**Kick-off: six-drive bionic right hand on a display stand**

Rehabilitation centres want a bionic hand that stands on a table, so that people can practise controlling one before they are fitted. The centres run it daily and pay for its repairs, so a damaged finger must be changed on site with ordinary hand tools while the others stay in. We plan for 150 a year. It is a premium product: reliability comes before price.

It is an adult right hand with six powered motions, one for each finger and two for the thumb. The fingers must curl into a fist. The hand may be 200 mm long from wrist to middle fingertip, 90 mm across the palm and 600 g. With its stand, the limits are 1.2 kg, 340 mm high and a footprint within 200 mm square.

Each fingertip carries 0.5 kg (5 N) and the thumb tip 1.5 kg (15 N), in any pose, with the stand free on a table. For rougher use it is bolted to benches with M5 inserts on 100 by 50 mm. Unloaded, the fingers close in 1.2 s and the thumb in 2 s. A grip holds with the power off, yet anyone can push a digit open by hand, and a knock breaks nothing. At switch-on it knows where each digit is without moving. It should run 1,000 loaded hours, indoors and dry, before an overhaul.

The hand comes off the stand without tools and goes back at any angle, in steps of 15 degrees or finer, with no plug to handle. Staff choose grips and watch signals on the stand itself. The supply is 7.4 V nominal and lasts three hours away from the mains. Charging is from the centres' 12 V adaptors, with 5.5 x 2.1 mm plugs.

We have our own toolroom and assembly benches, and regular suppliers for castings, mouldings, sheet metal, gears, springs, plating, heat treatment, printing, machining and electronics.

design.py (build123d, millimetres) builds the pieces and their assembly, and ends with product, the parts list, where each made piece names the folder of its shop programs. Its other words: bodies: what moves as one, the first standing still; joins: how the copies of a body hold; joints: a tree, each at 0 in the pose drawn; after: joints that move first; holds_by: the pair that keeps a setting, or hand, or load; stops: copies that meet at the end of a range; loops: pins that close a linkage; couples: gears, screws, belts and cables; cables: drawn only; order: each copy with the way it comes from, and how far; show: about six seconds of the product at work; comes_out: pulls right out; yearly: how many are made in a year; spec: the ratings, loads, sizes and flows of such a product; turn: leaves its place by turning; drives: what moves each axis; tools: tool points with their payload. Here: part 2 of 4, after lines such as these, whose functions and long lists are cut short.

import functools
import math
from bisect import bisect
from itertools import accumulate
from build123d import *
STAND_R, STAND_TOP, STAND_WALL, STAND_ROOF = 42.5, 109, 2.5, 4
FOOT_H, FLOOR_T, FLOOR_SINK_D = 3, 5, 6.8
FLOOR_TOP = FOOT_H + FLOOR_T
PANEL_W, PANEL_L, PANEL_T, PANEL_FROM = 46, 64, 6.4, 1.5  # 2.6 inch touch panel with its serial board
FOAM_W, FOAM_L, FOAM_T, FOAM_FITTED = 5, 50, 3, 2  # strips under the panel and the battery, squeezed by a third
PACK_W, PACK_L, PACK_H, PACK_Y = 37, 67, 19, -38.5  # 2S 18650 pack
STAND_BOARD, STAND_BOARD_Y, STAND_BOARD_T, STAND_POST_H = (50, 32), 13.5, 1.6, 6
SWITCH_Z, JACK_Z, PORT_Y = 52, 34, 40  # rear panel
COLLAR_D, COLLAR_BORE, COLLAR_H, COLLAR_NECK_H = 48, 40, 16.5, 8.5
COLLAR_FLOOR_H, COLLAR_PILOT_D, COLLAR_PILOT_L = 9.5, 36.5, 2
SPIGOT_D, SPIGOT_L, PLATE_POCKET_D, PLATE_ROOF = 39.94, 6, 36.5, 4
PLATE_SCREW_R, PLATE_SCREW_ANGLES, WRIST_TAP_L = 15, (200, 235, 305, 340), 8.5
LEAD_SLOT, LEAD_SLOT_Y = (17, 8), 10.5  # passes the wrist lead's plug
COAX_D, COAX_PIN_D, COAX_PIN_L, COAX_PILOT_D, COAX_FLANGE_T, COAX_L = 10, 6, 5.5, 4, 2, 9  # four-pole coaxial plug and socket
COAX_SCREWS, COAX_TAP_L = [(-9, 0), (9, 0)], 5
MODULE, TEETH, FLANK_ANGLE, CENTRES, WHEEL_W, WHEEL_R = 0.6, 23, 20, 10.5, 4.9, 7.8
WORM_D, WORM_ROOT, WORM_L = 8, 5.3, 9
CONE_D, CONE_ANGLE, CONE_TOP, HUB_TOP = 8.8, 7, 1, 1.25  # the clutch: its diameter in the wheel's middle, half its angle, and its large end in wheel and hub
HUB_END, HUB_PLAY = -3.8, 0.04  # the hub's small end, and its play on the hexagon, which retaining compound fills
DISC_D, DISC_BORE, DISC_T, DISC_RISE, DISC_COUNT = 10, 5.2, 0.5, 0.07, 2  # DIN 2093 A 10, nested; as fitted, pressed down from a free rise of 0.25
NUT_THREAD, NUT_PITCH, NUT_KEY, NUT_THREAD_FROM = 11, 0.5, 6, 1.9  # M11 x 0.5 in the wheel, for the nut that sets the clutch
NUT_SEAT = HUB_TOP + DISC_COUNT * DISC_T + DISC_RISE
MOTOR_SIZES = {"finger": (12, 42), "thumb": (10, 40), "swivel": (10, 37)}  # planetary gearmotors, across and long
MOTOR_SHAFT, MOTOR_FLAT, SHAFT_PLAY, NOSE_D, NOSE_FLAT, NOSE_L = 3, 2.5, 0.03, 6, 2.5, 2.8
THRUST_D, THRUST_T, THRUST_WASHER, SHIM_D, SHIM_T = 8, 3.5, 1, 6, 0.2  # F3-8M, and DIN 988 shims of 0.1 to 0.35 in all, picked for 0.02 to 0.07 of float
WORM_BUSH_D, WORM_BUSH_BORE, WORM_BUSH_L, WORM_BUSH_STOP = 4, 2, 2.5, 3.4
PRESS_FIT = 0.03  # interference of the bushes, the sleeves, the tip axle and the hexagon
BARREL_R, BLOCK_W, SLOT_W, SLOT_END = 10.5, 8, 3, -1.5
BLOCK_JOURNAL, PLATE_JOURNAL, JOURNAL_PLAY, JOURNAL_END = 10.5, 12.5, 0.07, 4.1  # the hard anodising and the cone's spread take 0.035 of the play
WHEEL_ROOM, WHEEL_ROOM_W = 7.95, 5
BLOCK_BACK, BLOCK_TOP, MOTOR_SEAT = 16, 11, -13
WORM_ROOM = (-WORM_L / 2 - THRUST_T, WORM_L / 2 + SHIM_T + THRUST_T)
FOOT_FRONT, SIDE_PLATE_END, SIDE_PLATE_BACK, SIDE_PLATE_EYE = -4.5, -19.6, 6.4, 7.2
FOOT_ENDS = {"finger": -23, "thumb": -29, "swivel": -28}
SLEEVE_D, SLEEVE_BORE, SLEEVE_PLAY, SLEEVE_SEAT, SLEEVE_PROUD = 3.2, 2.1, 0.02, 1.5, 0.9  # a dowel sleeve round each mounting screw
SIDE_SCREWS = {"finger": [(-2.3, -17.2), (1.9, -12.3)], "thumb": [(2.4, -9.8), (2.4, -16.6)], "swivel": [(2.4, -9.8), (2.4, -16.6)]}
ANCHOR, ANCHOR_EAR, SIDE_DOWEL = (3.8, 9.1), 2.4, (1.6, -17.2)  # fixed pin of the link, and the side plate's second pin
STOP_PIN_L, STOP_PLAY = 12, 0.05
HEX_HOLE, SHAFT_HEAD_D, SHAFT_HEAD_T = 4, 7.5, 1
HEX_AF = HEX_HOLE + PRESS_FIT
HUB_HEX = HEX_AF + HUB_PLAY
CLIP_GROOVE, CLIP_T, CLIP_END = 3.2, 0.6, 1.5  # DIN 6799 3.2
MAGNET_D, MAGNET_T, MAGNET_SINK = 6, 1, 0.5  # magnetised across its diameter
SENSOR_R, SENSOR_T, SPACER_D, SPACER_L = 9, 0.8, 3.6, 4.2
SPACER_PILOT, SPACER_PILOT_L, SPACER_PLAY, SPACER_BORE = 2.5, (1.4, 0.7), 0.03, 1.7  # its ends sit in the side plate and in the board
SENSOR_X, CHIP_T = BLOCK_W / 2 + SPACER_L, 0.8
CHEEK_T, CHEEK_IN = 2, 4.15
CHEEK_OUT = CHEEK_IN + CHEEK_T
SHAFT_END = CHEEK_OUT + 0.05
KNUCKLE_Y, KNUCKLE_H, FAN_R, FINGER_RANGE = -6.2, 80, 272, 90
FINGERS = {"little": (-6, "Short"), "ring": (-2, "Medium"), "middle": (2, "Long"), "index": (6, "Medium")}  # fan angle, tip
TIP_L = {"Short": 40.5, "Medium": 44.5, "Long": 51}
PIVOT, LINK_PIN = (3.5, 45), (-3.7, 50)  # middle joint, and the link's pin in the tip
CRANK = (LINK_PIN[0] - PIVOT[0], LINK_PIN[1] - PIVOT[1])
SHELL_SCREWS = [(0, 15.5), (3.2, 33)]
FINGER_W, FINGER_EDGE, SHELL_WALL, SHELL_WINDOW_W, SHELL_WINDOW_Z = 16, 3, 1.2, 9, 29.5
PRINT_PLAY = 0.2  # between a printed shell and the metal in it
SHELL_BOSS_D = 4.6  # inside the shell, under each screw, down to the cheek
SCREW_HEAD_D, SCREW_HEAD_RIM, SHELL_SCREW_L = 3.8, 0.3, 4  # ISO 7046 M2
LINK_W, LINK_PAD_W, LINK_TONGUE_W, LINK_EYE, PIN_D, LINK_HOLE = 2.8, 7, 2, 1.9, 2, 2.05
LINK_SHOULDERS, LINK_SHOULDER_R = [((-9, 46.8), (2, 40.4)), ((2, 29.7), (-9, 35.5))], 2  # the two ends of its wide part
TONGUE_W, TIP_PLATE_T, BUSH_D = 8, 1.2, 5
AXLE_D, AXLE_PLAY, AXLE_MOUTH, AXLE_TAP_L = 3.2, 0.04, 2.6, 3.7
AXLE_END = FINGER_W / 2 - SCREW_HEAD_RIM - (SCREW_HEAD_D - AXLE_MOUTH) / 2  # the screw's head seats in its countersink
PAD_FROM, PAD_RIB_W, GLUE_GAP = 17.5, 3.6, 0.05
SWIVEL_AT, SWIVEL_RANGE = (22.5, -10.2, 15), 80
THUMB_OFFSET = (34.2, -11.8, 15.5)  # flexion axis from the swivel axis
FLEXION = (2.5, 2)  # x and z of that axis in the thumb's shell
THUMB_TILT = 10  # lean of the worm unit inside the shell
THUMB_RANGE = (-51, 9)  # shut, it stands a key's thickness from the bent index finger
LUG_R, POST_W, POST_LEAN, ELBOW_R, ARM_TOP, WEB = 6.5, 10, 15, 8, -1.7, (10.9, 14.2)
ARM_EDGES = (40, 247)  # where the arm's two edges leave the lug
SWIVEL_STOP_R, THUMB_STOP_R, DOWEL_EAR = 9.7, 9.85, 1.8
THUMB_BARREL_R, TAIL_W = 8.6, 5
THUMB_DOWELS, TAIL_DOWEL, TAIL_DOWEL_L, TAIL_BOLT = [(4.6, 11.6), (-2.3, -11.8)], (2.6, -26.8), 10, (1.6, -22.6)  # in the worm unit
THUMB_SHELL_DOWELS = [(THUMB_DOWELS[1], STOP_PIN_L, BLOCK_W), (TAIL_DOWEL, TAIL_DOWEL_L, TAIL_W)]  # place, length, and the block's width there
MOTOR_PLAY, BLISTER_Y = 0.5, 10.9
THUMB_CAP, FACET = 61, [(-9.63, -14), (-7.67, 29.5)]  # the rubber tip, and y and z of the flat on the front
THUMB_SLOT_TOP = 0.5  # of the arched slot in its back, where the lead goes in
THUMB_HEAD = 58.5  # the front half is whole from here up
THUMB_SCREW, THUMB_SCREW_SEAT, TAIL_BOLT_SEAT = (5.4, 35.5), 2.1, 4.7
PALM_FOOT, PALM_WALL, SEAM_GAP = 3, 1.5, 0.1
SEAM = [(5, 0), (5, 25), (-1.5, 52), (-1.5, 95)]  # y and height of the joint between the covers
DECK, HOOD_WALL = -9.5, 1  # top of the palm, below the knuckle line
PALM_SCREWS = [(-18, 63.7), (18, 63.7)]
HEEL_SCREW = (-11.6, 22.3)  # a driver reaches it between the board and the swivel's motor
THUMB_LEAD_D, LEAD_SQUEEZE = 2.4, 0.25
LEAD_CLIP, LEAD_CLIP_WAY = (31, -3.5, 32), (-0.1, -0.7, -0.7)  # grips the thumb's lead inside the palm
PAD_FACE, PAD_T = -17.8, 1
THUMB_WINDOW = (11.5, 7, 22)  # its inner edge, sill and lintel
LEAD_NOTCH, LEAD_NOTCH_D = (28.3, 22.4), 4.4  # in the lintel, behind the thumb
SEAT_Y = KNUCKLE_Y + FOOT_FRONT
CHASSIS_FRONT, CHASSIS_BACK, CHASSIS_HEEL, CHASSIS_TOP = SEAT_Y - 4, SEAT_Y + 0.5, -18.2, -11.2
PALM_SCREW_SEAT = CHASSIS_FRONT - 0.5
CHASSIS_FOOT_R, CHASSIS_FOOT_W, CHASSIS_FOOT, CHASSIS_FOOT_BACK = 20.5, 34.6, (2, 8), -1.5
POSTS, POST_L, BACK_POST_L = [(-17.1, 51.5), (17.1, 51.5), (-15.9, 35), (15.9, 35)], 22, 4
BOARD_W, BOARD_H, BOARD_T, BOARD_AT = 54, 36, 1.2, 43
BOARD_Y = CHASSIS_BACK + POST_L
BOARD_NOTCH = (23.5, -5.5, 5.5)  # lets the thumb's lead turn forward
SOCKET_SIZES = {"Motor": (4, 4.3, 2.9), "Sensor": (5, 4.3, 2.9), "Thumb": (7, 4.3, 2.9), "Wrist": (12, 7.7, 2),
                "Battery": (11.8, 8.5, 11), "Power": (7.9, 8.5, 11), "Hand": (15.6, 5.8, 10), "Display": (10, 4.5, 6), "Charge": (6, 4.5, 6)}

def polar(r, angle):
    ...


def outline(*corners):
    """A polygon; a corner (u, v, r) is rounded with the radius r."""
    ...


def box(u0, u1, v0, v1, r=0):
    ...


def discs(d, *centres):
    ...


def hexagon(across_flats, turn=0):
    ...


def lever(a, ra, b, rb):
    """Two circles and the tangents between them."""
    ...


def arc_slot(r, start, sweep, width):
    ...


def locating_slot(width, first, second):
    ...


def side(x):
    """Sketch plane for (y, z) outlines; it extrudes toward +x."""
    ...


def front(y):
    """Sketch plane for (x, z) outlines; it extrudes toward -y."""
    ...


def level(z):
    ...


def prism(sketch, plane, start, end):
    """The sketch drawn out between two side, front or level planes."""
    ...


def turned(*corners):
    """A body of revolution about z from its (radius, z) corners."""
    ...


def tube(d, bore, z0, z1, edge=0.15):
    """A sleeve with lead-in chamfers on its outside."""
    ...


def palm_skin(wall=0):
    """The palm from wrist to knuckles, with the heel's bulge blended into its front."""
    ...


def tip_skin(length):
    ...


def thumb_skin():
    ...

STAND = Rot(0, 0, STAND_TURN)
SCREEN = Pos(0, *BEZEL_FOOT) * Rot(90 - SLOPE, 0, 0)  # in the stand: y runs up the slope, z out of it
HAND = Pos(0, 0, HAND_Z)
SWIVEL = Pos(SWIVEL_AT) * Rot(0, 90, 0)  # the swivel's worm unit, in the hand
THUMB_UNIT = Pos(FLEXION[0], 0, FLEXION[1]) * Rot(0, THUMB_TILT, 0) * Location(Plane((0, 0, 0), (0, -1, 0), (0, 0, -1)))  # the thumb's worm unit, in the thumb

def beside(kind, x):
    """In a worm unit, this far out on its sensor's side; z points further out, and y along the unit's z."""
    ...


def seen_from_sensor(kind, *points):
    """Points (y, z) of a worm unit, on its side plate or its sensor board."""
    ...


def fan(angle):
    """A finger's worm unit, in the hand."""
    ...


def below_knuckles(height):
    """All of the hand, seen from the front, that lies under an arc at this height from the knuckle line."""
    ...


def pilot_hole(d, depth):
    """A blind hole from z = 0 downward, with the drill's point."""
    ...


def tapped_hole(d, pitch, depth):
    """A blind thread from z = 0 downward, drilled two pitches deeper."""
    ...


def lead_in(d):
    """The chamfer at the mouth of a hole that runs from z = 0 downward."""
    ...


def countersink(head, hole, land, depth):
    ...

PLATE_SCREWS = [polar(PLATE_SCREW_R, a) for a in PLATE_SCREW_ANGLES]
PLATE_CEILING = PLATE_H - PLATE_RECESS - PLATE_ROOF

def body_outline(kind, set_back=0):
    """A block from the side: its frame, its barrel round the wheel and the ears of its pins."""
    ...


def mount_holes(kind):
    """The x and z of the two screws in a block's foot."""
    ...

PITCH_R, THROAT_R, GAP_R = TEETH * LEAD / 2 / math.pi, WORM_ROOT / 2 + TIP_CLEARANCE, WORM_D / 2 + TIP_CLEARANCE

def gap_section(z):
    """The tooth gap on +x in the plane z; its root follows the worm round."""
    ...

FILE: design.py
@functools.cache
def tooth_gap():
    with BuildPart() as gap:
        loft([gap_section((WHEEL_W / 2 + 0.05) * k / 4) for k in range(-4, 5)])
    return gap.part


def cone(z):
    """The clutch's radius and height."""
    return CONE_D / 2 + z * math.tan(math.radians(CONE_ANGLE)), z


def wheel_corners():
    """The outside, from the nut's end: the side plate's journal, the rim and the block's journal."""
    near, far, half, edge = (PLATE_JOURNAL - JOURNAL_PLAY) / 2, (BLOCK_JOURNAL - JOURNAL_PLAY) / 2, WHEEL_W / 2, 0.15
    return [(near - edge, JOURNAL_END), (near, JOURNAL_END - edge), (near, half), (WHEEL_R, half), (WHEEL_R, -half), (far, -half), (far, edge - BLOCK_W / 2), (far - edge, -BLOCK_W / 2)]


def make_worm_wheel():
    """A throated wheel: its flanks are the worm's envelope, and bear on it in lines across the face. It runs in its own journals, and houses the clutch."""
    thread, core = NUT_THREAD / 2, (NUT_THREAD - NUT_PITCH) / 2
    with BuildPart() as wheel:
        add(turned(*wheel_corners(), cone(-BLOCK_W / 2), cone(CONE_TOP), (core, CONE_TOP), (core, NUT_THREAD_FROM), (thread, NUT_THREAD_FROM), (thread, JOURNAL_END)))
        revolve(Plane.XZ * discs(2 * THROAT_R, (CENTRES, 0)), Axis.Z, mode=Mode.SUBTRACT)
        with PolarLocations(0, TEETH):
            add(tooth_gap(), mode=Mode.SUBTRACT)
    return wheel.part


def hub_corners():
    """From the small end, which stays inside the wheel, so that no cheek or lug can push the cone off its seat."""
    (small, _), (large, _), edge = cone(HUB_END), cone(HUB_TOP), 0.2
    return [(small - edge, HUB_END), cone(HUB_END + edge), cone(HUB_TOP - edge), (large - edge, HUB_TOP)]


def make_wheel_hub():
    """The clutch's hardened and ground cone; under an overload the wheel slips round it. It is a slip fit on the shaft, so the cone keeps the size at which it was set."""
    with BuildPart() as hub:
        add(turned((0, HUB_END), *hub_corners(), (0, HUB_TOP)))
        extrude(hexagon(HUB_HEX), JOURNAL_END, both=True, mode=Mode.SUBTRACT)
        add(lead_in(HEX_HOLE + 0.2).moved(Pos(0, 0, HUB_TOP)), mode=Mode.SUBTRACT)
    return hub.part


def make_clutch_nut():
    """It presses the disc springs on the hub; its hexagon takes the key that sets the slip, and passes the shaft."""
    with BuildPart() as nut:
        add(tube(NUT_THREAD, 0, NUT_SEAT, BLOCK_W / 2, NUT_PITCH / 2))
        extrude(hexagon(NUT_KEY), BLOCK_W, mode=Mode.SUBTRACT)
    return nut.part


SHAFT_TIP_D, SHAFT_TIP, HEX_CORNERS, HEX_LEAD_IN = 3.9, -SHAFT_END - CLIP_END, 4.8, 0.6


def make_joint_shaft():
    """A hexagon, pressed into the cheeks and bonded in the hub; the head carries the sensor's magnet."""
    top, groove, tip, head = SHAFT_END + SHAFT_HEAD_T, -SHAFT_END - CLIP_T - 0.05, SHAFT_TIP_D / 2, SHAFT_HEAD_D / 2
    with BuildPart() as shaft:
        extrude(hexagon(HEX_AF), SHAFT_END, both=True)
        add(turned((0, -SHAFT_END), (tip, -SHAFT_END), (HEX_CORNERS / 2, HEX_LEAD_IN - SHAFT_END), (HEX_CORNERS / 2, SHAFT_END), (0, SHAFT_END)), mode=Mode.INTERSECT)
        add(turned((0, SHAFT_END), (head, SHAFT_END), (head, top - 0.2), (head - 0.2, top), (0, top)))
        add(turned((0, -SHAFT_END), (CLIP_GROOVE / 2, -SHAFT_END), (CLIP_GROOVE / 2, groove), (tip, groove), (tip, SHAFT_TIP + 0.3), (tip - 0.3, SHAFT_TIP), (0, SHAFT_TIP)))
        add(prism(discs(MAGNET_D + 0.05), level, top - MAGNET_SINK, top), mode=Mode.SUBTRACT)
    return shaft.part


def sensor_outline():
    with BuildSketch() as sketch:
        Circle(SENSOR_R)
        add(outline((7.4, 0), (7.4, -16, 2), (2, -19.8, 2), (FOOT_FRONT + 0.1, -19.8, 1.5), (FOOT_FRONT + 0.1, 0)))
        fillet([v for v in sketch.vertices() if -9 < v.Y < -4], 1)
    return sketch.sketch


def thumb_sensor_outline(play=0):
    """Seen from outside."""
    near, far, low, r = -0.2 + play, -7.3 - play, -18.9 - play, 3.2 + play
    return outline((r, r, 2.5), (far, r, 2.5), (far, low, 2), (near, low, 2), (near, -r - 3.4, 1), (r, -r, 2.5))


def sensor_board(kind, shape):
    """The Hall angle chip stands on the joint's axis, and reads the shaft's magnet through the board."""
    with BuildPart() as board:
        extrude(shape, SENSOR_T, dir=(0, 0, 1))
        extrude(discs(SPACER_PILOT, *seen_from_sensor(kind, *SIDE_SCREWS[kind])), SENSOR_T, mode=Mode.SUBTRACT)
    return board.part


def make_sensor_board():
    return sensor_board("finger", sensor_outline())


def make_thumb_sensor_board():
    return sensor_board("thumb", thumb_sensor_outline())


def spacer_corners():
    pilot, (below, above) = (SPACER_PILOT - SPACER_PLAY) / 2, SPACER_PILOT_L
    return [(pilot - 0.1, SPACER_L + above), (pilot, SPACER_L + above - 0.1), (pilot, SPACER_L), (SPACER_D / 2, SPACER_L), (SPACER_D / 2, 0), (pilot, 0), (pilot, 0.1 - below), (pilot - 0.1, -below)]


def make_spacer():
    """Its two pilots centre the sensor board on the joint within 0.15."""
    with BuildPart() as spacer:
        add(turned((SPACER_BORE / 2, SPACER_L + SPACER_PILOT_L[1]), *spacer_corners(), (SPACER_BORE / 2, -SPACER_PILOT_L[0])))
    return spacer.part


# ---------------------------------------------------------------- fingers


def cheek_outline():
    """The link's pin runs in the notch in its rim; the notch's ends are the finger's stops."""
    r, open_end = math.hypot(*ANCHOR), math.degrees(math.atan2(ANCHOR[1], ANCHOR[0]))
    with BuildSketch() as sketch:
        Circle(BARREL_R)
        add(lever((1.85, 13), 5.45, PIVOT, 3.1))
        add(box(-3.6, 7.3, 0, 13))
        fillet([v for v in sketch.vertices() if abs(math.hypot(v.X, v.Y) - BARREL_R) < 0.01 and v.Y > 5 and v.X < 0], 2)
        add(arc_slot(r, open_end - FINGER_RANGE, FINGER_RANGE, PIN_D + 2 * STOP_PLAY), mode=Mode.SUBTRACT)
        add(outline(ANCHOR, (ANCHOR[0], ANCHOR[1] + PIN_D / 2), (7.3, 11), (12, 11), polar(r, open_end - 35)), mode=Mode.SUBTRACT)
    return sketch.sketch


def make_cheek():
    """One of the two plates that are the finger's first bone."""
    with BuildPart() as cheek:
        with BuildSketch():
            add(cheek_outline())
            add(hexagon(HEX_HOLE, 30), mode=Mode.SUBTRACT)
            for d, centres in ((2, SHELL_SCREWS), (AXLE_D, [PIVOT])):
                add(discs(d, *centres), mode=Mode.SUBTRACT)
        extrude(amount=CHEEK_T)
    return cheek.part


def shell_outline(wall=0):
    with BuildSketch() as sketch:
        add(outline((-7.7, 8), (11.2, 8), (10.6, 32, 50), (7.5, 49.7, 4.2), (-1, 49.7, 4.2), (-4.5, 40.5, 20)))
        if wall:
            offset(amount=-wall)
    return sketch.sketch


def make_finger_shell():
    """A sleeve over the cheeks, with a window in front for the link and the folding tip."""
    room = CHEEK_OUT + PRINT_PLAY
    with BuildPart() as shell:
        add(prism(shell_outline(), side, -FINGER_W / 2, FINGER_W / 2))
        fillet([e for f in shell.faces().filter_by(Axis.X) for e in f.edges() if e.center().Z > 9], FINGER_EDGE)
        add(prism(shell_outline(SHELL_WALL), side, -room, room), mode=Mode.SUBTRACT)
        with Locations([Pos(way * CHEEK_OUT, y, z) * Rot(0, way * 90, 0) for way in (-1, 1) for y, z in (*SHELL_SCREWS, PIVOT)]):
            add(turned((0, 0), (SHELL_BOSS_D / 2, 0), (SHELL_BOSS_D / 2 + 3 * PRINT_PLAY, 1.5 * PRINT_PLAY), (0, 1.5 * PRINT_PLAY)))
        add(prism(outline((-room - 0.4, 12.2), (room + 0.4, 12.2), (CHEEK_OUT, 13.8), (-CHEEK_OUT, 13.8)), front, -4.5, 8.5), mode=Mode.SUBTRACT)  # lead-in
        add(prism(outline((-12, 0), (14, 0), (14, 13), (7, 13), (3, 12.2), (-2.5, 12.2), (-5.5, 13.5, 2), (-12, 19)), side, -FINGER_W, FINGER_W), mode=Mode.SUBTRACT)
        add(prism(outline((-12, SHELL_WINDOW_Z), (3, SHELL_WINDOW_Z), (5, 42), (14, 42), (14, 55), (-12, 55)), side, -SHELL_WINDOW_W / 2, SHELL_WINDOW_W / 2), mode=Mode.SUBTRACT)
        for hole, centres in ((2.2, SHELL_SCREWS), (AXLE_D + PRINT_PLAY, [PIVOT])):
            with Locations([Pos(way * FINGER_W / 2, y, z) * Rot(0, way * 90, 0) for way in (-1, 1) for y, z in centres]):
                add(countersink(SCREW_HEAD_D, hole, SCREW_HEAD_RIM, 3), mode=Mode.SUBTRACT)
    return shell.part


def link_outline():
    """Crosses the finger from behind the knuckle to the front of the middle joint, clear of the wheel."""
    (ya, za), (yb, zb) = ANCHOR, LINK_PIN
    with BuildSketch() as sketch:
        add(outline((ya + LINK_EYE, za), (ya + LINK_EYE, 17.5, 20), (yb + LINK_EYE, 34, 20), (yb + LINK_EYE, zb), (yb - LINK_EYE, zb), (yb - LINK_EYE, 47, 6), (-4.8, 44, 6),
                    (-4.5, 33, 20), (ya - LINK_EYE, 18, 20), (ya - LINK_EYE, za)))
        add(discs(2 * LINK_EYE, ANCHOR, LINK_PIN))
        add(discs(2 * WHEEL_ROOM, (ya - za + 0.1, za + ya + 0.3)), mode=Mode.SUBTRACT)  # the wheel lies here when the finger is shut
    return sketch.sketch


def link_steps():
    """Where the link is thinned, and to what width: its tongue in the tip, and its shank in the knuckle."""
    upper, lower = LINK_SHOULDERS
    return [(outline(*upper, (2, 55), (-9, 55)), LINK_TONGUE_W), (outline(*lower, (-9, 4), (9, 4), (9, 26)), LINK_W)]


def make_link():
    with BuildPart() as link:
        extrude(outline(*LINK_SHOULDERS[0], *LINK_SHOULDERS[1]), LINK_PAD_W / 2, both=True)
        fillet([e for e in link.edges() if abs(e.center().Z) > 1 and -9 < e.center().X < 2], LINK_SHOULDER_R)
        for region, width in link_steps():
            extrude(region, width / 2, both=True)
        extrude(link_outline(), LINK_PAD_W, both=True, mode=Mode.INTERSECT)
        extrude(discs(LINK_HOLE, ANCHOR, LINK_PIN), LINK_PAD_W, both=True, mode=Mode.SUBTRACT)
    return link.part


def tip_plate_outline(play=0):
    with BuildSketch() as sketch:
        add(lever((0, 0), 3.4 + play, CRANK, 3.1 + play))
        add(outline((CRANK[0] - 3.1 - play, CRANK[1]), (0, 0), (2.2 + play, 2.4 + play), (0.6 + play, 4.4 + play), (CRANK[0] - 3.1 - play, 9.4 + 1.5 * play, 0.6)))
    return sketch.sketch


def make_tip_plate():
    with BuildPart() as plate:
        with BuildSketch():
            add(tip_plate_outline())
            Circle(BUSH_D / 2, mode=Mode.SUBTRACT)
            add(discs(PIN_D, CRANK), mode=Mode.SUBTRACT)
        extrude(amount=TIP_PLATE_T)
    return plate.part


def make_tip_bush():
    with BuildPart() as bush:
        add(tube(BUSH_D + PRESS_FIT, AXLE_D, -TONGUE_W / 2, TONGUE_W / 2, 0.2))
    return bush.part


def axle_corners():
    """From the end that goes in first: it slips through one cheek and the bush into the other cheek, and its last length is tight in the first."""
    loose, tight, edge = (AXLE_D - AXLE_PLAY) / 2, (AXLE_D + PRESS_FIT) / 2, 0.1
    return [(loose - edge, -AXLE_END), (loose, 3 * edge - AXLE_END), (loose, CHEEK_IN), (tight, CHEEK_IN + 2 * edge), (tight, AXLE_END - edge), (tight - edge, AXLE_END)]


def make_tip_axle():
    """It is seated in both cheeks and reaches into the shell; the two screws tighten on its ends, and draw nothing in."""
    with BuildPart() as axle:
        add(turned((0, -AXLE_END), *axle_corners(), (0, AXLE_END)))
        with Locations([Rot(turn, 0, 0) * Pos(0, 0, AXLE_END) for turn in (0, 180)]):
            add(tapped_hole(2, 0.4, AXLE_TAP_L), mode=Mode.SUBTRACT)
            add(countersink(AXLE_MOUTH, 2, 0.001, 1), mode=Mode.SUBTRACT)
    return axle.part


def pad_zone(length):
    """The part of a fingertip that is rubber: its front and its end."""
    return prism(outline((-22, PAD_FROM), (-5.2, PAD_FROM, 4), (-5.7, length - 12.5, 3), (9, length - 6), (9, length + 5), (-22, length + 5)), side, -10, 10)


def pad_rib(length, play=0, back=-4):
    """The core's rib inside the pad."""
    low, high, half = PAD_FROM + 4 - play, length - 14.5 + play, PAD_RIB_W / 2 + play
    with BuildPart() as rib:
        loft([(front(y) * box(-half + draft, half - draft, low + draft, high - draft, 0.8)).face() for y, draft in ((back, 0), (-9.5 - play, 0.25))], ruled=True)
    return rib.part


def make_tip_core(length):
    with BuildSketch() as tongue:
        add(lever((0, 0), 4.4, CRANK, 4.1))
        add(outline((4.36, -0.6), (6.4, 8), (9, 60), (-22, 60), (-22, 16), (-13.5, 14.5), (CRANK[0] - 4.06, CRANK[1] - 0.6)))
    with BuildSketch() as scallop:
        with BuildLine():
            arc = ThreePointArc((-15, 11.4), (-5.5, 11.9), (6.5, 3.2))
            Polyline(arc @ 1, (9, -9), (-15, -9), arc @ 0)
        make_face()
    with BuildPart() as core:
        add(tip_skin(length))
        add(prism(tongue.sketch, side, -12, 12), mode=Mode.INTERSECT)
        add(pad_zone(length), mode=Mode.SUBTRACT)
        add(pad_rib(length))
        for way in (-1, 1):
            add(prism(scallop.sketch, side, *sorted((way * TONGUE_W / 2, way * 10))), mode=Mode.SUBTRACT)
            add(prism(tip_plate_outline(0.15), side, *sorted((way * (TONGUE_W / 2 - TIP_PLATE_T), way * 5))), mode=Mode.SUBTRACT)
        slot = outline((-4.1, -7), (-4.1, 7.7, 2.4), (-15, 9.6), (-15, -7))
        add(prism(slot, side, -LINK_TONGUE_W / 2 - 0.2, LINK_TONGUE_W / 2 + 0.2), mode=Mode.SUBTRACT)
        add(prism(discs(BUSH_D + 0.15), side, -5, 5), mode=Mode.SUBTRACT)
        add(prism(discs(PIN_D + 0.15, CRANK), side, -5, 5), mode=Mode.SUBTRACT)
    return core.part


def make_tip_pad(length):
    with BuildPart() as pad:
        add(tip_skin(length))
        add(pad_zone(length), mode=Mode.INTERSECT)
        add(pad_rib(length, GLUE_GAP), mode=Mode.SUBTRACT)
    return pad.part


def make_short_tip_core():
    return make_tip_core(TIP_L["Short"])


def make_medium_tip_core():
    return make_tip_core(TIP_L["Medium"])


def make_long_tip_core():
    return make_tip_core(TIP_L["Long"])


def make_short_tip_pad():
    return make_tip_pad(TIP_L["Short"])


def make_medium_tip_pad():
    return make_tip_pad(TIP_L["Medium"])


def make_long_tip_pad():
    return make_tip_pad(TIP_L["Long"])


# ---------------------------------------------------------------- thumb


def bracket_plan():
    (x, y, _), end = THUMB_OFFSET, THUMB_OFFSET[0] + POST_W / 2
    back, ahead = (Vector(polar(LUG_R, angle)) for angle in ARM_EDGES)
    reach = lambda start, to: (start.X - (to - start.Y) * start.Y / start.X, to)  # along the lug's tangent
    with BuildSketch() as sketch:
        Circle(LUG_R)
        add(outline((ahead.X, ahead.Y), (*reach(ahead, y - CHEEK_OUT), 10), (end, y - CHEEK_OUT), (end, y + CHEEK_OUT), (*reach(back, y + CHEEK_OUT), 4.5), (back.X, back.Y)))
    return sketch.sketch


def on_post(down, out=0):
    """The x and z of a point of the bracket's leaning ears, from the flexion axis."""
    p = Vector(THUMB_OFFSET[0], THUMB_OFFSET[2]) + Vector(polar(down, -90 - POST_LEAN)) + Vector(polar(out, -POST_LEAN))
    return p.X, p.Y


def bracket_profile():
    """The bracket from the front: fork, arm, elbow and ears."""
    at_height = lambda z, out: (on_post(0, out)[0] - (on_post(0, out)[1] - z) * math.tan(math.radians(POST_LEAN)), z)
    with BuildSketch() as sketch:
        add(outline((-10, -CHEEK_OUT), (*at_height(-CHEEK_OUT, POST_W / 2), ELBOW_R), on_post(0, POST_W / 2), on_post(0, -POST_W / 2), (*at_height(ARM_TOP, -POST_W / 2), 2.1),
                    (WEB[1], ARM_TOP), (WEB[1], CHEEK_OUT), (-10, CHEEK_OUT)))
        add(discs(POST_W, on_post(0)))
    return sketch.sketch


def make_thumb_bracket():
    """A fork round the swivel's block, and a second one, upright, round the thumb's."""
    y = THUMB_OFFSET[1]
    with BuildPart() as bracket:
        add(prism(bracket_plan(), level, -CHEEK_OUT, 30))
        add(prism(bracket_profile(), front, -30, 30), mode=Mode.INTERSECT)
        add(prism(box(-10, WEB[0], -30, 30), level, -CHEEK_IN, CHEEK_IN), mode=Mode.SUBTRACT)
        add(prism(box(WEB[1], 50, y - CHEEK_IN, y + CHEEK_IN), level, ARM_TOP, 30), mode=Mode.SUBTRACT)
        extrude(hexagon(HEX_HOLE), 10, both=True, mode=Mode.SUBTRACT)
        for hole in (hexagon(HEX_HOLE, 30 - THUMB_TILT).moved(Pos(on_post(0))), discs(PIN_D, on_post(THUMB_STOP_R))):
            add(prism(hole, front, -30, 0), mode=Mode.SUBTRACT)
    return bracket.part


def cap_zone():
    """The part of the thumb that is rubber: its end, and its pad toward the fingers."""
    return prism(outline((-15, 46.5), (-6.7, 47, 0.5), (-6, 56.5, 8), (-3.6, THUMB_CAP - 0.4, 3), (15, THUMB_CAP + 1), (15, 80), (-15, 80)), front, -12, 12)


def cap_peg(play=0, foot=THUMB_CAP - 1):
    """The shell's peg inside the rubber tip."""
    return turned((0, foot), (3.2 + play, foot), (2.8 + play, THUMB_CAP + 6 + play), (0, THUMB_CAP + 6 + play)).moved(Pos(0.8, 0))


def in_thumb(y, z):
    """The x and z of a point of the thumb's worm unit."""
    p = (THUMB_UNIT * Pos(0, y, z)).position
    return p.X, p.Z


def thumb_unit_room():
    """The shell touches the block only at its tail and round the dowel in its root, and the motor nowhere."""
    (d, length), half = MOTOR_SIZES["thumb"], BLOCK_W / 2 + PRINT_PLAY
    end, behind = MOTOR_SEAT - length - MOTOR_PLAY, SENSOR_X + SENSOR_T
    with BuildSketch() as block:
        add(body_outline("thumb"))
        add(box(0.5, CENTRES, FOOT_ENDS["thumb"], 0))
        offset(amount=PRINT_PLAY)
    with BuildPart() as room:
        add(prism(block.sketch, side, -half, half))
        for way in (-1, 1):
            add(prism(box(-15, 15, -35, SIDE_PLATE_END - PRINT_PLAY), side, *sorted((way * TAIL_W / 2, way * half))), mode=Mode.SUBTRACT)
            add(prism(discs(4, THUMB_DOWELS[1]), side, *sorted((way * BLOCK_W / 2, way * half))), mode=Mode.SUBTRACT)
        add(prism(discs(d + 2 * MOTOR_PLAY, (0, CENTRES)), level, end, MOTOR_SEAT + PRINT_PLAY))
        add(prism(box(CENTRES - 3, CENTRES + 1, end - 1.3, end), side, -2.5, 2.5))  # the motor's tags
        add(prism(discs(SHAFT_HEAD_D + 0.7), side, 0, 0.3 - SHAFT_TIP))
        add(prism(discs(SHAFT_HEAD_D + 0.7), side, 0.3 - SENSOR_X, 0))
        with Locations(beside("thumb", 0)):
            add(prism(thumb_sensor_outline(0.3), level, 0, behind + 0.4))
            add(prism(box(-4.2, 2.2, -2.2, 2.2, 1), level, 0, behind + CHIP_T + PRINT_PLAY))
            add(prism(discs(SPACER_D + 0.2, *seen_from_sensor("thumb", *SIDE_SCREWS["thumb"])), level, 0, BLISTER_Y + 1))
    return room.part


def ear_sweep():
    """What the bracket's ears pass over as the thumb opens and shuts."""
    shut, opened, r = -90 - POST_LEAN - THUMB_RANGE[1], -90 - POST_LEAN - THUMB_RANGE[0], POST_W / 2 + 0.5
    on = lambda *legs: tuple(Vector(FLEXION) + sum((Vector(polar(*leg)) for leg in legs), Vector()))[:2]
    with BuildSketch() as sketch:
        add(discs(2 * r, FLEXION))
        add(outline(on((r, shut - 90)), on((r, shut - 90), (12, shut)), on((r, shut - 90), (12, shut), (8, shut - 25)), on((25, -90)), on((r, opened + 90), (20, opened)), on((r, opened + 90))))
    return sketch.sketch


@functools.cache
def thumb_shell():
    """Both halves as one, with the room for the worm unit, the bracket's ears and the lead."""
    slot = CHEEK_OUT + 0.3
    grip = LEAD_SQUEEZE - THUMB_LEAD_D - BLOCK_W / 2  # here the shell presses the lead on the block
    with BuildPart() as blister:  # over the sensor board
        loft([(level(y) * thumb_sensor_outline(play)).face() for y, play in ((BLISTER_Y - 4, 2.2), (BLISTER_Y - 1, 1.3), (BLISTER_Y, 0.4))], ruled=True)
    with BuildPart() as shell:
        add(thumb_skin())
        add(prism(outline(*FACET, (-12, FACET[1][1]), (-12, FACET[0][1])), side, -20, 20), mode=Mode.SUBTRACT)
        add(blister.part.moved(THUMB_UNIT * beside("thumb", 0)))
        add(cap_zone(), mode=Mode.SUBTRACT)
        add(cap_peg())
        add(thumb_unit_room().moved(THUMB_UNIT), mode=Mode.SUBTRACT)
        add(prism(ear_sweep(), front, -slot, slot), mode=Mode.SUBTRACT)
        add(prism(box(-slot, slot, -20, THUMB_SLOT_TOP, 3.5), side, FLEXION[0] + POST_W / 2, 20), mode=Mode.SUBTRACT)
        for a, b, r, y0, y1 in (((11.5, -3.5), (9.6, 2.6), 2.2, -7, -3.5), ((9.6, 2.6), (7.6, 6.3), 1.6, -6.7, -3.5), ((7.6, 6.3), (3.6, 10.4), 1.6, grip, -3.5),
                                ((2.8, 12), (2.2, 15.5), 1.5, -7, -3.5), ((2.2, 12.5), (0.3, 22), 1, -6.2, -3.5), ((0.3, 22), (0.9, 31), 1, -6.2, 0), ((0.9, 31), (4.2, 48), 1, -5.6, 0),
                                ((4.2, 48), (4.2, 58), 1, -4.9, 0), ((4, 58.3), (2, 58.7), 1.3, -4.4, 0.8)):
            add(prism(lever(a, r, b, r), front, y0, y1), mode=Mode.SUBTRACT)  # the lead's way
        for centre, length, _ in THUMB_SHELL_DOWELS:
            with Locations([THUMB_UNIT * Pos(0, *centre) * Rot(0, way * 90, 0) for way in (-1, 1)]):
                add(pilot_hole(PIN_D, length / 2 + 0.2), mode=Mode.SUBTRACT)
    return shell.part


def thumb_lid(play=0):
    return prism(box(-30, 30, -30, THUMB_HEAD + play), front, 0, 20)

def make_thumb_front():
    """It carries the rubber tip alone, so that the back half comes off with its two screws."""
    with BuildPart() as half:
        add(thumb_shell())
        add(thumb_lid(PRINT_PLAY), mode=Mode.SUBTRACT)
        with Locations(Pos(THUMB_SCREW[0], 0, THUMB_SCREW[1]) * Rot(-90, 0, 0)):
            add(pilot_hole(1.75, 4.9), mode=Mode.SUBTRACT)
        add(prism(discs(3, in_thumb(*TAIL_BOLT)), front, -TAIL_W / 2 - 3.8, 0), mode=Mode.SUBTRACT)
    return half.part


def make_thumb_back():
    with BuildPart() as half:
        add(thumb_shell())
        add(thumb_lid(), mode=Mode.INTERSECT)
        for centre, d, seat in ((THUMB_SCREW, 2.5, THUMB_SCREW_SEAT), (in_thumb(*TAIL_BOLT), 2.4, TAIL_BOLT_SEAT)):
            add(prism(discs(d, centre), front, -1, 12), mode=Mode.SUBTRACT)
            add(prism(discs(4.5, centre), front, seat, 12), mode=Mode.SUBTRACT)
    return half.part


def make_thumb_tip():
    with BuildPart() as tip:
        add(thumb_skin())
        add(cap_zone(), mode=Mode.INTERSECT)
        add(cap_peg(GLUE_GAP), mode=Mode.SUBTRACT)
    return tip.part


# ---------------------------------------------------------------- palm


def in_hand(frame, x, y, z):
    """The x and height of a point of a worm unit."""
    p = (frame * Pos(x, y, z)).position
    return p.X, p.Z


FINGER_MOUNTS = [in_hand(fan(angle), x, 0, z) for angle, _ in FINGERS.values() for x, z in mount_holes("finger")]
SWIVEL_MOUNTS = [in_hand(SWIVEL, x, 0, z) for x, z in mount_holes("swivel")]
SWIVEL_SEAT, CHASSIS_EDGE = SWIVEL_AT[1] + FOOT_FRONT, SWIVEL_AT[0] + CHASSIS_TOP
MOUNT_GRIP, SLEEVE_ROOM, BOSS_D, BOSS_SINK, FOOT_TRIM = 2, SLEEVE_PROUD + 0.1, 7.6, 1, 9


def chassis_outline():
    (low, high), half = CHASSIS_FOOT, CHASSIS_FOOT_W / 2
    with BuildSketch() as sketch:
        add(outline((-half, low), (half, low), (half, high), (CHASSIS_EDGE, high, 2.1), (CHASSIS_EDGE, 25, 4), (20.5, 31, 4), (20.5, 48, 6), (29, 55, 3), (29.6, 80),
                    (-31, 80), (-30.4, 55, 3), (-20.5, 47, 6), (-20.5, 20, 6), (-half, 12, 6)))
        add(below_knuckles(CHASSIS_TOP), mode=Mode.INTERSECT)
        add(box(-10.5, 10.5, 31, 52, 4), mode=Mode.SUBTRACT)
    return sketch.sketch


def chassis_foot():
    return box(-CHASSIS_FOOT_W / 2, CHASSIS_FOOT_W / 2, *CHASSIS_FOOT)


def chassis_heel():
    """The thicker part in front of the swivel's seat."""
    return outline((-8, CHASSIS_FOOT[0]), (CHASSIS_EDGE, CHASSIS_FOOT[0]), (CHASSIS_EDGE, 22), (-8, 22, 3))


def chassis_steps():
    """Outlines of the sunk faces: the seats of the fingers and of the swivel behind, and the reliefs for the cover in front."""
    ledge = [in_hand(fan(angle), x, 0, FOOT_ENDS["finger"] - 0.2) for angle, _ in FINGERS.values() for x in (-6, 6)]
    seats = outline((-40, ledge[0][1] - 1), *ledge, (40, ledge[-1][1] - 1), (40, 80), (-40, 80))
    swivel = box(SWIVEL_AT[0] + FOOT_ENDS["swivel"] - 0.8, 25, SWIVEL_AT[2] - 5.7, SWIVEL_AT[2] + BLOCK_W / 2 + 0.8, 2.1)
    bosses = [box(x - BOSS_D / 2 - 0.2, x + BOSS_D / 2 + 0.2, z - BOSS_D / 2 - 0.2, 80, 3.9) for x, z in PALM_SCREWS]
    corners = [box(-40, -24.5, 46, 80), box(23, 40, 46, 80)]
    return seats, swivel, bosses, corners


def by_unit(mounts):
    return zip(mounts[::2], mounts[1::2])


def sleeve_seats(mounts):
    """Each unit has a round seat for the sleeve nearer its joint, and a slot for the other."""
    with BuildSketch() as sketch:
        for first, second in by_unit(mounts):
            add(discs(SLEEVE_D, first))
            add(locating_slot(SLEEVE_D, first, second))
    return sketch.sketch


def make_chassis():
    """The plate that carries the five worm units of the palm, with its foot on the wrist."""
    seats, swivel, bosses, corners = chassis_steps()
    with BuildPart() as chassis:
        add(prism(chassis_outline(), front, CHASSIS_FRONT, CHASSIS_BACK))
        add(prism(chassis_foot(), front, CHASSIS_BACK, CHASSIS_FOOT_BACK))
        add(prism(chassis_heel(), front, CHASSIS_HEEL, CHASSIS_FRONT))
        add(prism(seats, front, SEAT_Y, 0), mode=Mode.SUBTRACT)
        add(prism(swivel, front, SWIVEL_SEAT, CHASSIS_BACK), mode=Mode.SUBTRACT)
        for relief in bosses:
            add(prism(relief, front, -20, CHASSIS_FRONT + BOSS_SINK), mode=Mode.SUBTRACT)
        for relief in corners:
            add(prism(relief, front, -20, SEAT_Y - MOUNT_GRIP), mode=Mode.SUBTRACT)
        with BuildSketch(level(0)):
            Rectangle(60, 60)
            Circle(CHASSIS_FOOT_R, mode=Mode.SUBTRACT)
        extrude(amount=FOOT_TRIM, mode=Mode.SUBTRACT)
        for mounts, seat in ((FINGER_MOUNTS, SEAT_Y), (SWIVEL_MOUNTS, SWIVEL_SEAT)):
            add(prism(discs(2.2, *mounts), front, -20, 0), mode=Mode.SUBTRACT)
            add(prism(sleeve_seats(mounts), front, seat - SLEEVE_ROOM, seat), mode=Mode.SUBTRACT)
            add(prism(discs(4.4, *mounts), front, -20, seat - MOUNT_GRIP), mode=Mode.SUBTRACT)
        add(prism(discs(2, *POSTS, *PALM_SCREWS), front, -20, 0), mode=Mode.SUBTRACT)
        add(prism(discs(2.4, HEEL_SCREW), front, -20, 0), mode=Mode.SUBTRACT)
        with Locations([Pos(*p, CHASSIS_FOOT[0]) * Rot(180, 0, 0) for p in PLATE_SCREWS]):
            add(tapped_hole(3, 0.5, WRIST_TAP_L), mode=Mode.SUBTRACT)
    return chassis.part


def hand_board_outline():
    x, low, high = BOARD_NOTCH
    with BuildSketch() as sketch:
        RectangleRounded(BOARD_W, BOARD_H, 1)
        add(box(-BOARD_W, -x, low, high, 1), mode=Mode.SUBTRACT)
    return sketch.sketch


BOARD_HOLES = [(-x, z - BOARD_AT) for x, z in POSTS]


def make_hand_board():
    """Controller and six bridges."""
    with BuildPart() as board:
        with BuildSketch():
            add(hand_board_outline())
            add(discs(2.2, *BOARD_HOLES), mode=Mode.SUBTRACT)
        extrude(amount=BOARD_T)
    return board.part


def pad_outline(play=0):
    with BuildSketch() as sketch:
        add(outline((-25.4, 54.2, 2), (-1, 57.4, 90), (22.6, 55, 2), (21.6, 28, 2.5), (0.3, 40.6, 19), (-22, 28.3, 2.5)))
        if play:
            offset(amount=play)
    return sketch.sketch


def make_palm_pad():
    with BuildPart() as pad:
        extrude(pad_outline(), PAD_T, dir=(0, 0, 1))
    return pad.part


def cover_zone(way, top):
    """All that lies in front of the seam (-1) or behind it (1), between the wrist and an arc over the knuckles."""
    with BuildPart() as zone:
        add(prism(outline(*[(y + way * SEAM_GAP / 2, z) for y, z in SEAM], (way * 40, SEAM[-1][1]), (way * 40, 0)), side, -50, 50))
        add(prism(below_knuckles(top), front, -45, 45), mode=Mode.INTERSECT)
        add(prism(box(-60, 60, -50, 50), level, -5, PALM_FOOT), mode=Mode.SUBTRACT)
    return zone.part


HOOD_BACK, HOOD_END, ROOF_TOP = 11, 11.1, 12.6
HOOD_WEB = 0.5  # from here a web fills each hood, beside its sensor board


def hood_outlines():
    """The barrel that covers a sensor between two knuckles, and the room in it, which is open to the back."""
    with BuildSketch() as outside:
        Circle(BARREL_R)
        add(outline((-9.6, DECK - 1), (4, DECK - 1), (4, DECK + 0.3), (HOOD_BACK, DECK + 0.3), (HOOD_BACK, BARREL_R), (0, BARREL_R), (-9, -5), (-7.2, DECK + 1.5, 1.8)))
    with BuildSketch() as inside:
        Circle(BARREL_R - HOOD_WALL)
        add(outline((-4.9, -14), (20, -14), (20, BARREL_R - HOOD_WALL), (0, BARREL_R - HOOD_WALL), (-4.9, 0)))
    return outside.sketch, inside.sketch


def make_palm_cover():
    hood, hood_room = hood_outlines()
    angles = [angle for angle, _ in FINGERS.values()]
    gaps, clear = [(a + b) / 2 for a, b in zip(angles, angles[1:])], CHEEK_OUT + 0.3
    tail, reach = SWIVEL_AT[0] + MOTOR_SEAT - MOTOR_SIZES["swivel"][1], MOTOR_SIZES["swivel"][0] / 2 + MOTOR_PLAY
    clip = Location(Plane(LEAD_CLIP, (7, -1, 0), LEAD_CLIP_WAY))
    with BuildSketch() as knuckle_room:
        Circle(BARREL_R + 0.3)
        add(box(-4.9, 20, -14, 14))
    with BuildSketch() as sill:  # a rib behind the strip under the window
        add(box(CHASSIS_EDGE - 4, 40, -30, 10))
        Circle(CHASSIS_FOOT_R + 0.3, mode=Mode.SUBTRACT)
    with BuildSketch() as shaft_room:
        add(lever((0, 0), 4.5, (20, 0), 4.5))
        add(box(0, 20, -14, 0))
    with BuildPart() as room:
        add(palm_skin(PALM_WALL))
        add(prism(below_knuckles(DECK - 1.3), front, -45, 45), mode=Mode.INTERSECT)
        for x, z in PALM_SCREWS:  # the bosses run up to the hoods' roots
            add(prism(lever((x, z), BOSS_D / 2, (x, KNUCKLE_H), BOSS_D / 2), front, -30, CHASSIS_FRONT + BOSS_SINK), mode=Mode.SUBTRACT)
        add(prism(discs(6.4, HEEL_SCREW), front, -30, CHASSIS_FRONT), mode=Mode.SUBTRACT)
        add(prism(sill.sketch, level, 0, THUMB_WINDOW[1]), mode=Mode.SUBTRACT)
        add(prism(lever((0, 0), 2.5, (4, 0), 2.5), level, -1.5, 1.5).moved(clip), mode=Mode.SUBTRACT)
    with BuildPart() as cover:
        add(palm_skin())
        add(cover_zone(-1, DECK), mode=Mode.INTERSECT)
        add(room.part, mode=Mode.SUBTRACT)
        for angle in (gaps[0], gaps[2]):  # the middle gap has no hood
            add(prism(hood, side, -4.6, 4.6).moved(fan(angle)))
        add(prism(hood, side, CHEEK_OUT, HOOD_END).moved(fan(angles[-1])))
        for angle in angles:
            add(prism(knuckle_room.sketch, side, -clear, clear).moved(fan(angle)), mode=Mode.SUBTRACT)
        for angle, end in zip(gaps, (HOOD_WEB, 5, HOOD_WEB)):
            add(prism(hood_room, side, -5, end).moved(fan(angle)), mode=Mode.SUBTRACT)
            add(prism(shaft_room.sketch, side, 0, 5).moved(fan(angle)), mode=Mode.SUBTRACT)
        add(prism(hood_room, side, 0, HOOD_END - HOOD_WALL).moved(fan(angles[-1])), mode=Mode.SUBTRACT)
        add(prism(box(THUMB_WINDOW[0], 50, *THUMB_WINDOW[1:], 3.5), front, -35, 10), mode=Mode.SUBTRACT)
        add(prism(box(tail - MOTOR_PLAY, 0, SWIVEL_AT[2] - reach, SWIVEL_AT[2] + reach, 1.5), front, -2, 10), mode=Mode.SUBTRACT)  # round the end of the swivel's motor
        add(prism(discs(LEAD_NOTCH_D, LEAD_NOTCH), front, -35, KNUCKLE_Y), mode=Mode.SUBTRACT)
        add(prism(pad_outline(0.25), front, -30, PAD_FACE + PAD_T), mode=Mode.SUBTRACT)
        add(prism(discs(5.6, *PALM_SCREWS), front, -30, PALM_SCREW_SEAT), mode=Mode.SUBTRACT)
        add(prism(discs(2.4, *PALM_SCREWS), front, -30, 0), mode=Mode.SUBTRACT)
        add(prism(discs(3, HEEL_SCREW), front, CHASSIS_FRONT - 4.6, CHASSIS_FRONT), mode=Mode.SUBTRACT)
        for opening in (discs(THUMB_LEAD_D - LEAD_SQUEEZE), outline((0, -0.7), (0, 0.7), (-3, 1.2), (-3, -1.2))):
            add(prism(opening, level, -2, 2).moved(clip), mode=Mode.SUBTRACT)
    return cover.part


BACK_SEAT, BACK_GRIP = BOARD_Y + BOARD_T + BACK_POST_L, 1.2


def make_back_cover():
    """The back of the hand, up over the worms, but for its lower edge."""
    with BuildPart() as room:
        add(palm_skin(PALM_WALL))
        add(prism(below_knuckles(ROOF_TOP - 1.2), front, -45, 45), mode=Mode.INTERSECT)
        add(prism(discs(6.6, *POSTS), front, BACK_SEAT, 30), mode=Mode.SUBTRACT)
    with BuildPart() as knuckles:
        add(prism(box(-60, 60, 50, 100), front, -20, KNUCKLE_Y + HOOD_BACK + 0.3))
        add(prism(below_knuckles(DECK - 1.4), front, -45, 45), mode=Mode.SUBTRACT)
    with BuildPart() as cover:
        add(palm_skin())
        add(cover_zone(1, ROOF_TOP), mode=Mode.INTERSECT)
        add(knuckles.part, mode=Mode.SUBTRACT)
        add(room.part, mode=Mode.SUBTRACT)
        add(prism(box(0, BLOCK_BACK + 0.4, 0, 20), side, -BLOCK_W / 2 - 0.4, BLOCK_W / 2 + 0.4).moved(SWIVEL), mode=Mode.SUBTRACT)  # round the swivel's outer lug
        add(prism(discs(2.4, *POSTS), front, 0, 30), mode=Mode.SUBTRACT)
        add(prism(discs(4.5, *POSTS), front, BACK_SEAT + BACK_GRIP, 30), mode=Mode.SUBTRACT)
    return cover.part


# ---------------------------------------------------------------- bought parts


def make_pan_screw(d, length):
    """ISO 7045, and the thread-forming screw of the same head."""
    head, high = {1.6: (3.2, 1.3), 2: (4, 1.6), 2.2: (4.2, 1.8), 3: (5.6, 2.4)}[d]
    point = (0.2, 0.8 * d) if d == 2.2 else (0.38 * d, 0.12 * d)
    with BuildPart() as screw:
        add(turned((0, -length), (point[0], -length), (d / 2, point[1] - length), (d / 2, 0), (head / 2, 0), (head / 2, 0.45 * high), (0.3 * head, high), (0, high)))
        add(cross_recess(0.55 * head, 0.6 * high).moved(Pos(0, 0, high)), mode=Mode.SUBTRACT)
    return screw.part


def cross_recess(span, depth):
    with BuildPart() as recess:
        for turn in (45, 135):
            add(prism(outline((-span / 2, 0), (span / 2, 0), (span / 5, -depth), (-span / 5, -depth)), front, -span / 9, span / 9).moved(Rot(0, 0, turn)))
    return recess.part


def make_cap_screw(d, length):
    """ISO 4762."""
    head, key = {2: (3.8, 1.5), 3: (5.5, 2.5)}[d]
    with BuildPart() as screw:
        add(turned((0, -length), (0.38 * d, -length), (d / 2, 0.12 * d - length), (d / 2, 0), (head / 2, 0), (head / 2, 0.9 * d), (head / 2 - 0.1 * d, d), (0, d)))
        add(prism(hexagon(key), level, 0.45 * d, d), mode=Mode.SUBTRACT)
    return screw.part


def make_shell_screw():
    """ISO 7046 M2, countersunk, with a cross recess."""
    length = SHELL_SCREW_L
    with BuildPart() as screw:
        add(turned((0, -length), (0.76, -length), (1, 0.24 - length), (1, -1.2), (SCREW_HEAD_D / 2, -SCREW_HEAD_RIM), (SCREW_HEAD_D / 2, 0), (0, 0)))
        add(cross_recess(2.1, 0.9), mode=Mode.SUBTRACT)
    return screw.part


def make_floor_screw():
    """ISO 10642 M3 x 10."""
    with BuildPart() as screw:
        add(turned((0, -10), (1.2, -10), (1.5, -9.7), (1.5, -1.86), (3.36, 0), (0, 0)))
        add(prism(hexagon(2), level, -1.3, 0), mode=Mode.SUBTRACT)
    return screw.part


def make_set_screw():
    """ISO 4026 M2 x 3."""
    with BuildPart() as screw:
        add(turned((0, -3), (0.76, -3), (1, -2.76), (1, 0), (0, 0)))
        add(prism(hexagon(0.9), level, -1.2, 0), mode=Mode.SUBTRACT)
    return screw.part


def make_dowel(length):
    """ISO 2338, 2 m6."""
    return tube(PIN_D, 0, 0, length, 0.2)


def make_grooved_pin(d, length, grooved):
    """ISO 8745 as driven in, with its thick end up; the three ridges are drawn as a cone."""
    r = d / 2
    return turned((0, 0), (r - 0.2, 0), (r, 0.2), (r, length - grooved), (r + 0.025, length - 0.2), (r - 0.2, length), (0, length))


def make_e_clip():
    with BuildPart() as clip:
        with BuildSketch():
            Circle(3.5)
            Circle(CLIP_GROOVE / 2, mode=Mode.SUBTRACT)
            add(outline((0, -1.35), (5, -1.35), (5, 1.35), (0, 1.35)), mode=Mode.SUBTRACT)
        extrude(amount=CLIP_T)
    return clip.part


def make_standoff(d, length, stud, across_flats):
    """Hexagonal, with a stud below z = 0 and a tapped hole above."""
    with BuildPart() as post:
        extrude(hexagon(across_flats), length)
        extrude(discs(d), -stud)
        add(prism(discs(d), level, length - min(length - 1, 5.5), length), mode=Mode.SUBTRACT)
    return post.part


def make_housing_washer():
    """F3-8M, with the face that bears on the lug at z = 0; balls and cage are drawn as part of this washer."""
    race = THRUST_T - THRUST_WASHER
    return turned((1.6, 0), (THRUST_D / 2, 0), (THRUST_D / 2, THRUST_WASHER), (3.6, THRUST_WASHER), (3.6, race - 0.2), (3.1, race - 0.2), (3.1, race + 0.18), (2.4, race + 0.18),
                  (2.4, race - 0.2), (1.9, race - 0.2), (1.9, THRUST_WASHER), (1.6, THRUST_WASHER))


def make_shaft_washer():
    race, bore, rim = THRUST_T - THRUST_WASHER, MOTOR_SHAFT / 2, THRUST_D / 2 - 0.1
    return turned((bore, race), (2.38, race), (2.38, race + 0.2), (3.12, race + 0.2), (3.12, race), (rim, race), (rim, THRUST_T), (bore, THRUST_T))


def make_disc_spring():
    """As fitted, with the inner edge that bears on the hub at z = 0."""
    return turned((DISC_BORE / 2, 0), (DISC_D / 2, DISC_RISE), (DISC_D / 2, DISC_RISE + DISC_T), (DISC_BORE / 2, DISC_T))


def make_flat_ring(d, bore, thickness):
    with BuildPart() as ring:
        extrude(discs(d) - discs(bore), thickness)
    return ring.part


def make_gearmotor(kind):
    """Pilot with its flat, gearhead, motor and tags; the mounting face is at z = 0."""
    (d, length), seam = MOTOR_SIZES[kind], {"finger": 14, "thumb": 16, "swivel": 13}[kind]
    r, nose = d / 2, NOSE_D / 2 - 0.005
    with BuildPart() as motor:
        add(turned((0, -2), (1.55, -2), (1.55, NOSE_L), (nose - 0.2, NOSE_L), (nose, NOSE_L - 0.2), (nose, 0), (r - 0.3, 0), (r, -0.3), (r, 0.2 - seam), (r - 0.2, -seam), (r, -0.2 - seam),
                   (r, 0.5 - length), (r - 0.5, -length), (0, -length)))
        add(prism(box(-3, 3, NOSE_FLAT, 4), level, 0, NOSE_L), mode=Mode.SUBTRACT)
        add(prism(box(-2, 2, -1.6, -0.6), level, -length - 1.2, -length))
    return motor.part


def make_motor_shaft():
    """The gearhead is ordered with this long shaft: round in the lug's bush, flatted for the worm, and turned down for the far bush."""
    seat, r, pin = -MOTOR_SEAT, (MOTOR_SHAFT - SHAFT_PLAY) / 2, (WORM_BUSH_BORE - SHAFT_PLAY) / 2
    step, end = seat + WORM_ROOM[1] - 0.2, seat + WORM_ROOM[1] + WORM_BUSH_L + 0.2
    with BuildPart() as shaft:
        add(turned((0, -1.95), (r, -1.95), (r, step - 0.3), (r - 0.3, step), (pin, step), (pin, end - 0.3), (pin - 0.3, end), (0, end)))
        add(prism(box(MOTOR_FLAT - MOTOR_SHAFT / 2, 3, -3, 3), level, seat - WORM_L / 2 - 0.2, 30), mode=Mode.SUBTRACT)
    return shaft.part


def coax_flange():
    with BuildSketch() as sketch:
        add(lever(COAX_SCREWS[0], 3, COAX_SCREWS[1], 3))
        Circle(COAX_D / 2)
        add(discs(2.2, *COAX_SCREWS), mode=Mode.SUBTRACT)
    return sketch.sketch


def make_coaxial_plug():
    """It hangs by its flange under the collar, whose underside is at z = 0."""
    r, pin, top = COAX_D / 2 - 0.03, COAX_PIN_D / 2, COLLAR_PILOT_L + COLLAR_H + PLATE_CEILING - COAX_L - 0.3
    with BuildPart() as plug:
        extrude(coax_flange(), COAX_FLANGE_T, dir=(0, 0, -1))
        add(turned((0, -6), (3.5, -6), (3.5, -1), (r, -1), (r, top - 0.5), (r - 0.5, top), (pin, top), (pin, top + COAX_PIN_L - 0.8), (pin - 0.8, top + COAX_PIN_L), (0, top + COAX_PIN_L)))
    return plug.part


def make_coaxial_socket():
    """It hangs under the wrist plate's ceiling at z = 0, and turns on the plug."""
    r, bore, pilot = COAX_D / 2 - 0.1, COAX_PIN_D / 2 + 0.1, COAX_PILOT_D / 2 - 0.03
    with BuildPart() as socket:
        extrude(coax_flange(), COAX_FLANGE_T, dir=(0, 0, -1))
        add(turned((0, 1.5), (pilot, 1.5), (pilot, -1), (r, -1), (r, -COAX_L), (bore + 0.5, -COAX_L), (bore, 0.5 - COAX_L), (bore, COAX_PIN_L - COAX_L), (0, COAX_PIN_L - COAX_L)))
    return socket.part


def make_socket(kind):
    """A board socket with its plug in it. The hand's lie flat, with the mouth at the origin facing +x; the stand's are upright."""
    wide, deep, high = SOCKET_SIZES[kind]
    with BuildPart() as socket:
        if kind in ("Motor", "Sensor", "Thumb", "Wrist"):
            extrude(box(-deep, 0, -wide / 2, wide / 2), high)
            add(prism(box(0, 1.5, 0.4 - wide / 2, wide / 2 - 0.4), level, 0.3, high - 0.2))
        else:
            extrude(box(-wide / 2, wide / 2, -deep / 2, deep / 2), high)
            add(prism(box(0.5 - wide / 2, wide / 2 - 0.5, 0.5 - deep / 2, deep / 2 - 0.5), level, high, high + 3))
    return socket.part


def make_display():
    with BuildPart() as panel:
        extrude(box(-PANEL_W / 2, PANEL_W / 2, PANEL_FROM, PANEL_FROM + PANEL_L), PANEL_T)
        extrude(box(-5, 5, 30, 37), -5)
    return panel.part


def make_foam_strip():
    """At its free thickness."""
    with BuildPart() as strip:
        extrude(box(-FOAM_W / 2, FOAM_W / 2, -FOAM_L / 2, FOAM_L / 2), FOAM_T)
    return strip.part


def make_battery():
    with BuildPart() as pack:
        add(prism(box(-PACK_W / 2, PACK_W / 2, 0, PACK_H, 8), front, -PACK_L / 2, PACK_L / 2))
    return pack.part


def make_switch():
    with BuildPart() as switch:
        extrude(box(-10.5, 10.5, -7.5, 7.5), 2)
        extrude(box(-9.5, 9.5, -6.35, 6.35), -11)
        add(prism(outline((-8.3, 2), (8.3, 2), (8.3, 5.1), (-8.3, 3)), front, -5, 5))
        for x in (-3.5, 3.5):
            add(prism(box(x - 0.4, x + 0.4, -2.4, 2.4), level, -17.1, -11))
    return switch.part


def make_jack():
    return turned((0, -13), (3.25, -13), (3.25, -8), (4, -8), (4, 0), (5, 0), (5, 2), (2.8, 2), (2.8, -7), (1.05, -7), (1.05, 1), (0, 1))


def make_jack_nut():
    with BuildPart() as nut:
        extrude(hexagon(13), 4)
        add(turned((4, 0), (6.5, 0), (7.6, 0.8), (7.6, 3.2), (6.5, 4), (4, 4)), mode=Mode.INTERSECT)
    return nut.part


def make_grommet():
    """Lines the wrist plate's slot; the slit by which it goes round the lead is left out."""
    with BuildPart() as grommet:
        for lip, z0, z1 in ((1, -1, 0), (0, 0, PLATE_ROOF), (1, PLATE_ROOF, PLATE_ROOF + 1)):
            with BuildSketch(level(z0)):
                SlotOverall(*(size + 2 * lip for size in LEAD_SLOT))
                SlotOverall(*(size - 2.4 for size in LEAD_SLOT), mode=Mode.SUBTRACT)
            extrude(amount=z1 - z0)
    return grommet.part


def make_foot():
    return turned((0, 0), (5, 0), (4.2, -FOOT_H), (0, -FOOT_H))


# ---------------------------------------------------------------- places

FLIP = Rot(180, 0, 0)
FLOOR = STAND * Pos(0, 0, FOOT_H)
STAND_PCB = STAND * Pos(0, STAND_BOARD_Y, FLOOR_TOP + STAND_POST_H)
PANEL = STAND * SCREEN
REAR = STAND * Pos(0, PORT_Y, 0)
COLLAR = STAND * Pos(0, 0, STAND_TOP)
PLATE = Pos(0, 0, STAND_TOP + COLLAR_H)
BRACKET = HAND * Pos(SWIVEL_AT)
THUMB_AXIS = BRACKET * Pos(THUMB_OFFSET)
THUMB = THUMB_AXIS * Pos(-FLEXION[0], 0, -FLEXION[1])
KNUCKLES = [HAND * fan(angle) for angle, _ in FINGERS.values()]
UNITS = [*KNUCKLES, THUMB * THUMB_UNIT, HAND * SWIVEL]  # little, ring, middle, index, thumb, swivel
KINDS = ["finger"] * len(FINGERS) + ["thumb", "swivel"]
TIPS = [unit * Pos(0, *PIVOT) for unit in KNUCKLES]
WORMS = [unit * Pos(0, CENTRES, 0) * Rot(0, 0, 90) for unit in UNITS]
MOTORS = [unit * Pos(0, CENTRES, MOTOR_SEAT) for unit in UNITS]
THRUSTS = [unit * Pos(0, CENTRES, z) * Rot(turn, 0, 0) for unit in UNITS for z, turn in zip(WORM_ROOM, (0, 180))]
TO_FRONT, TO_BACK = Rot(90, 0, 0), Rot(-90, 0, 0)  # a screw's head looks toward -y, toward +y
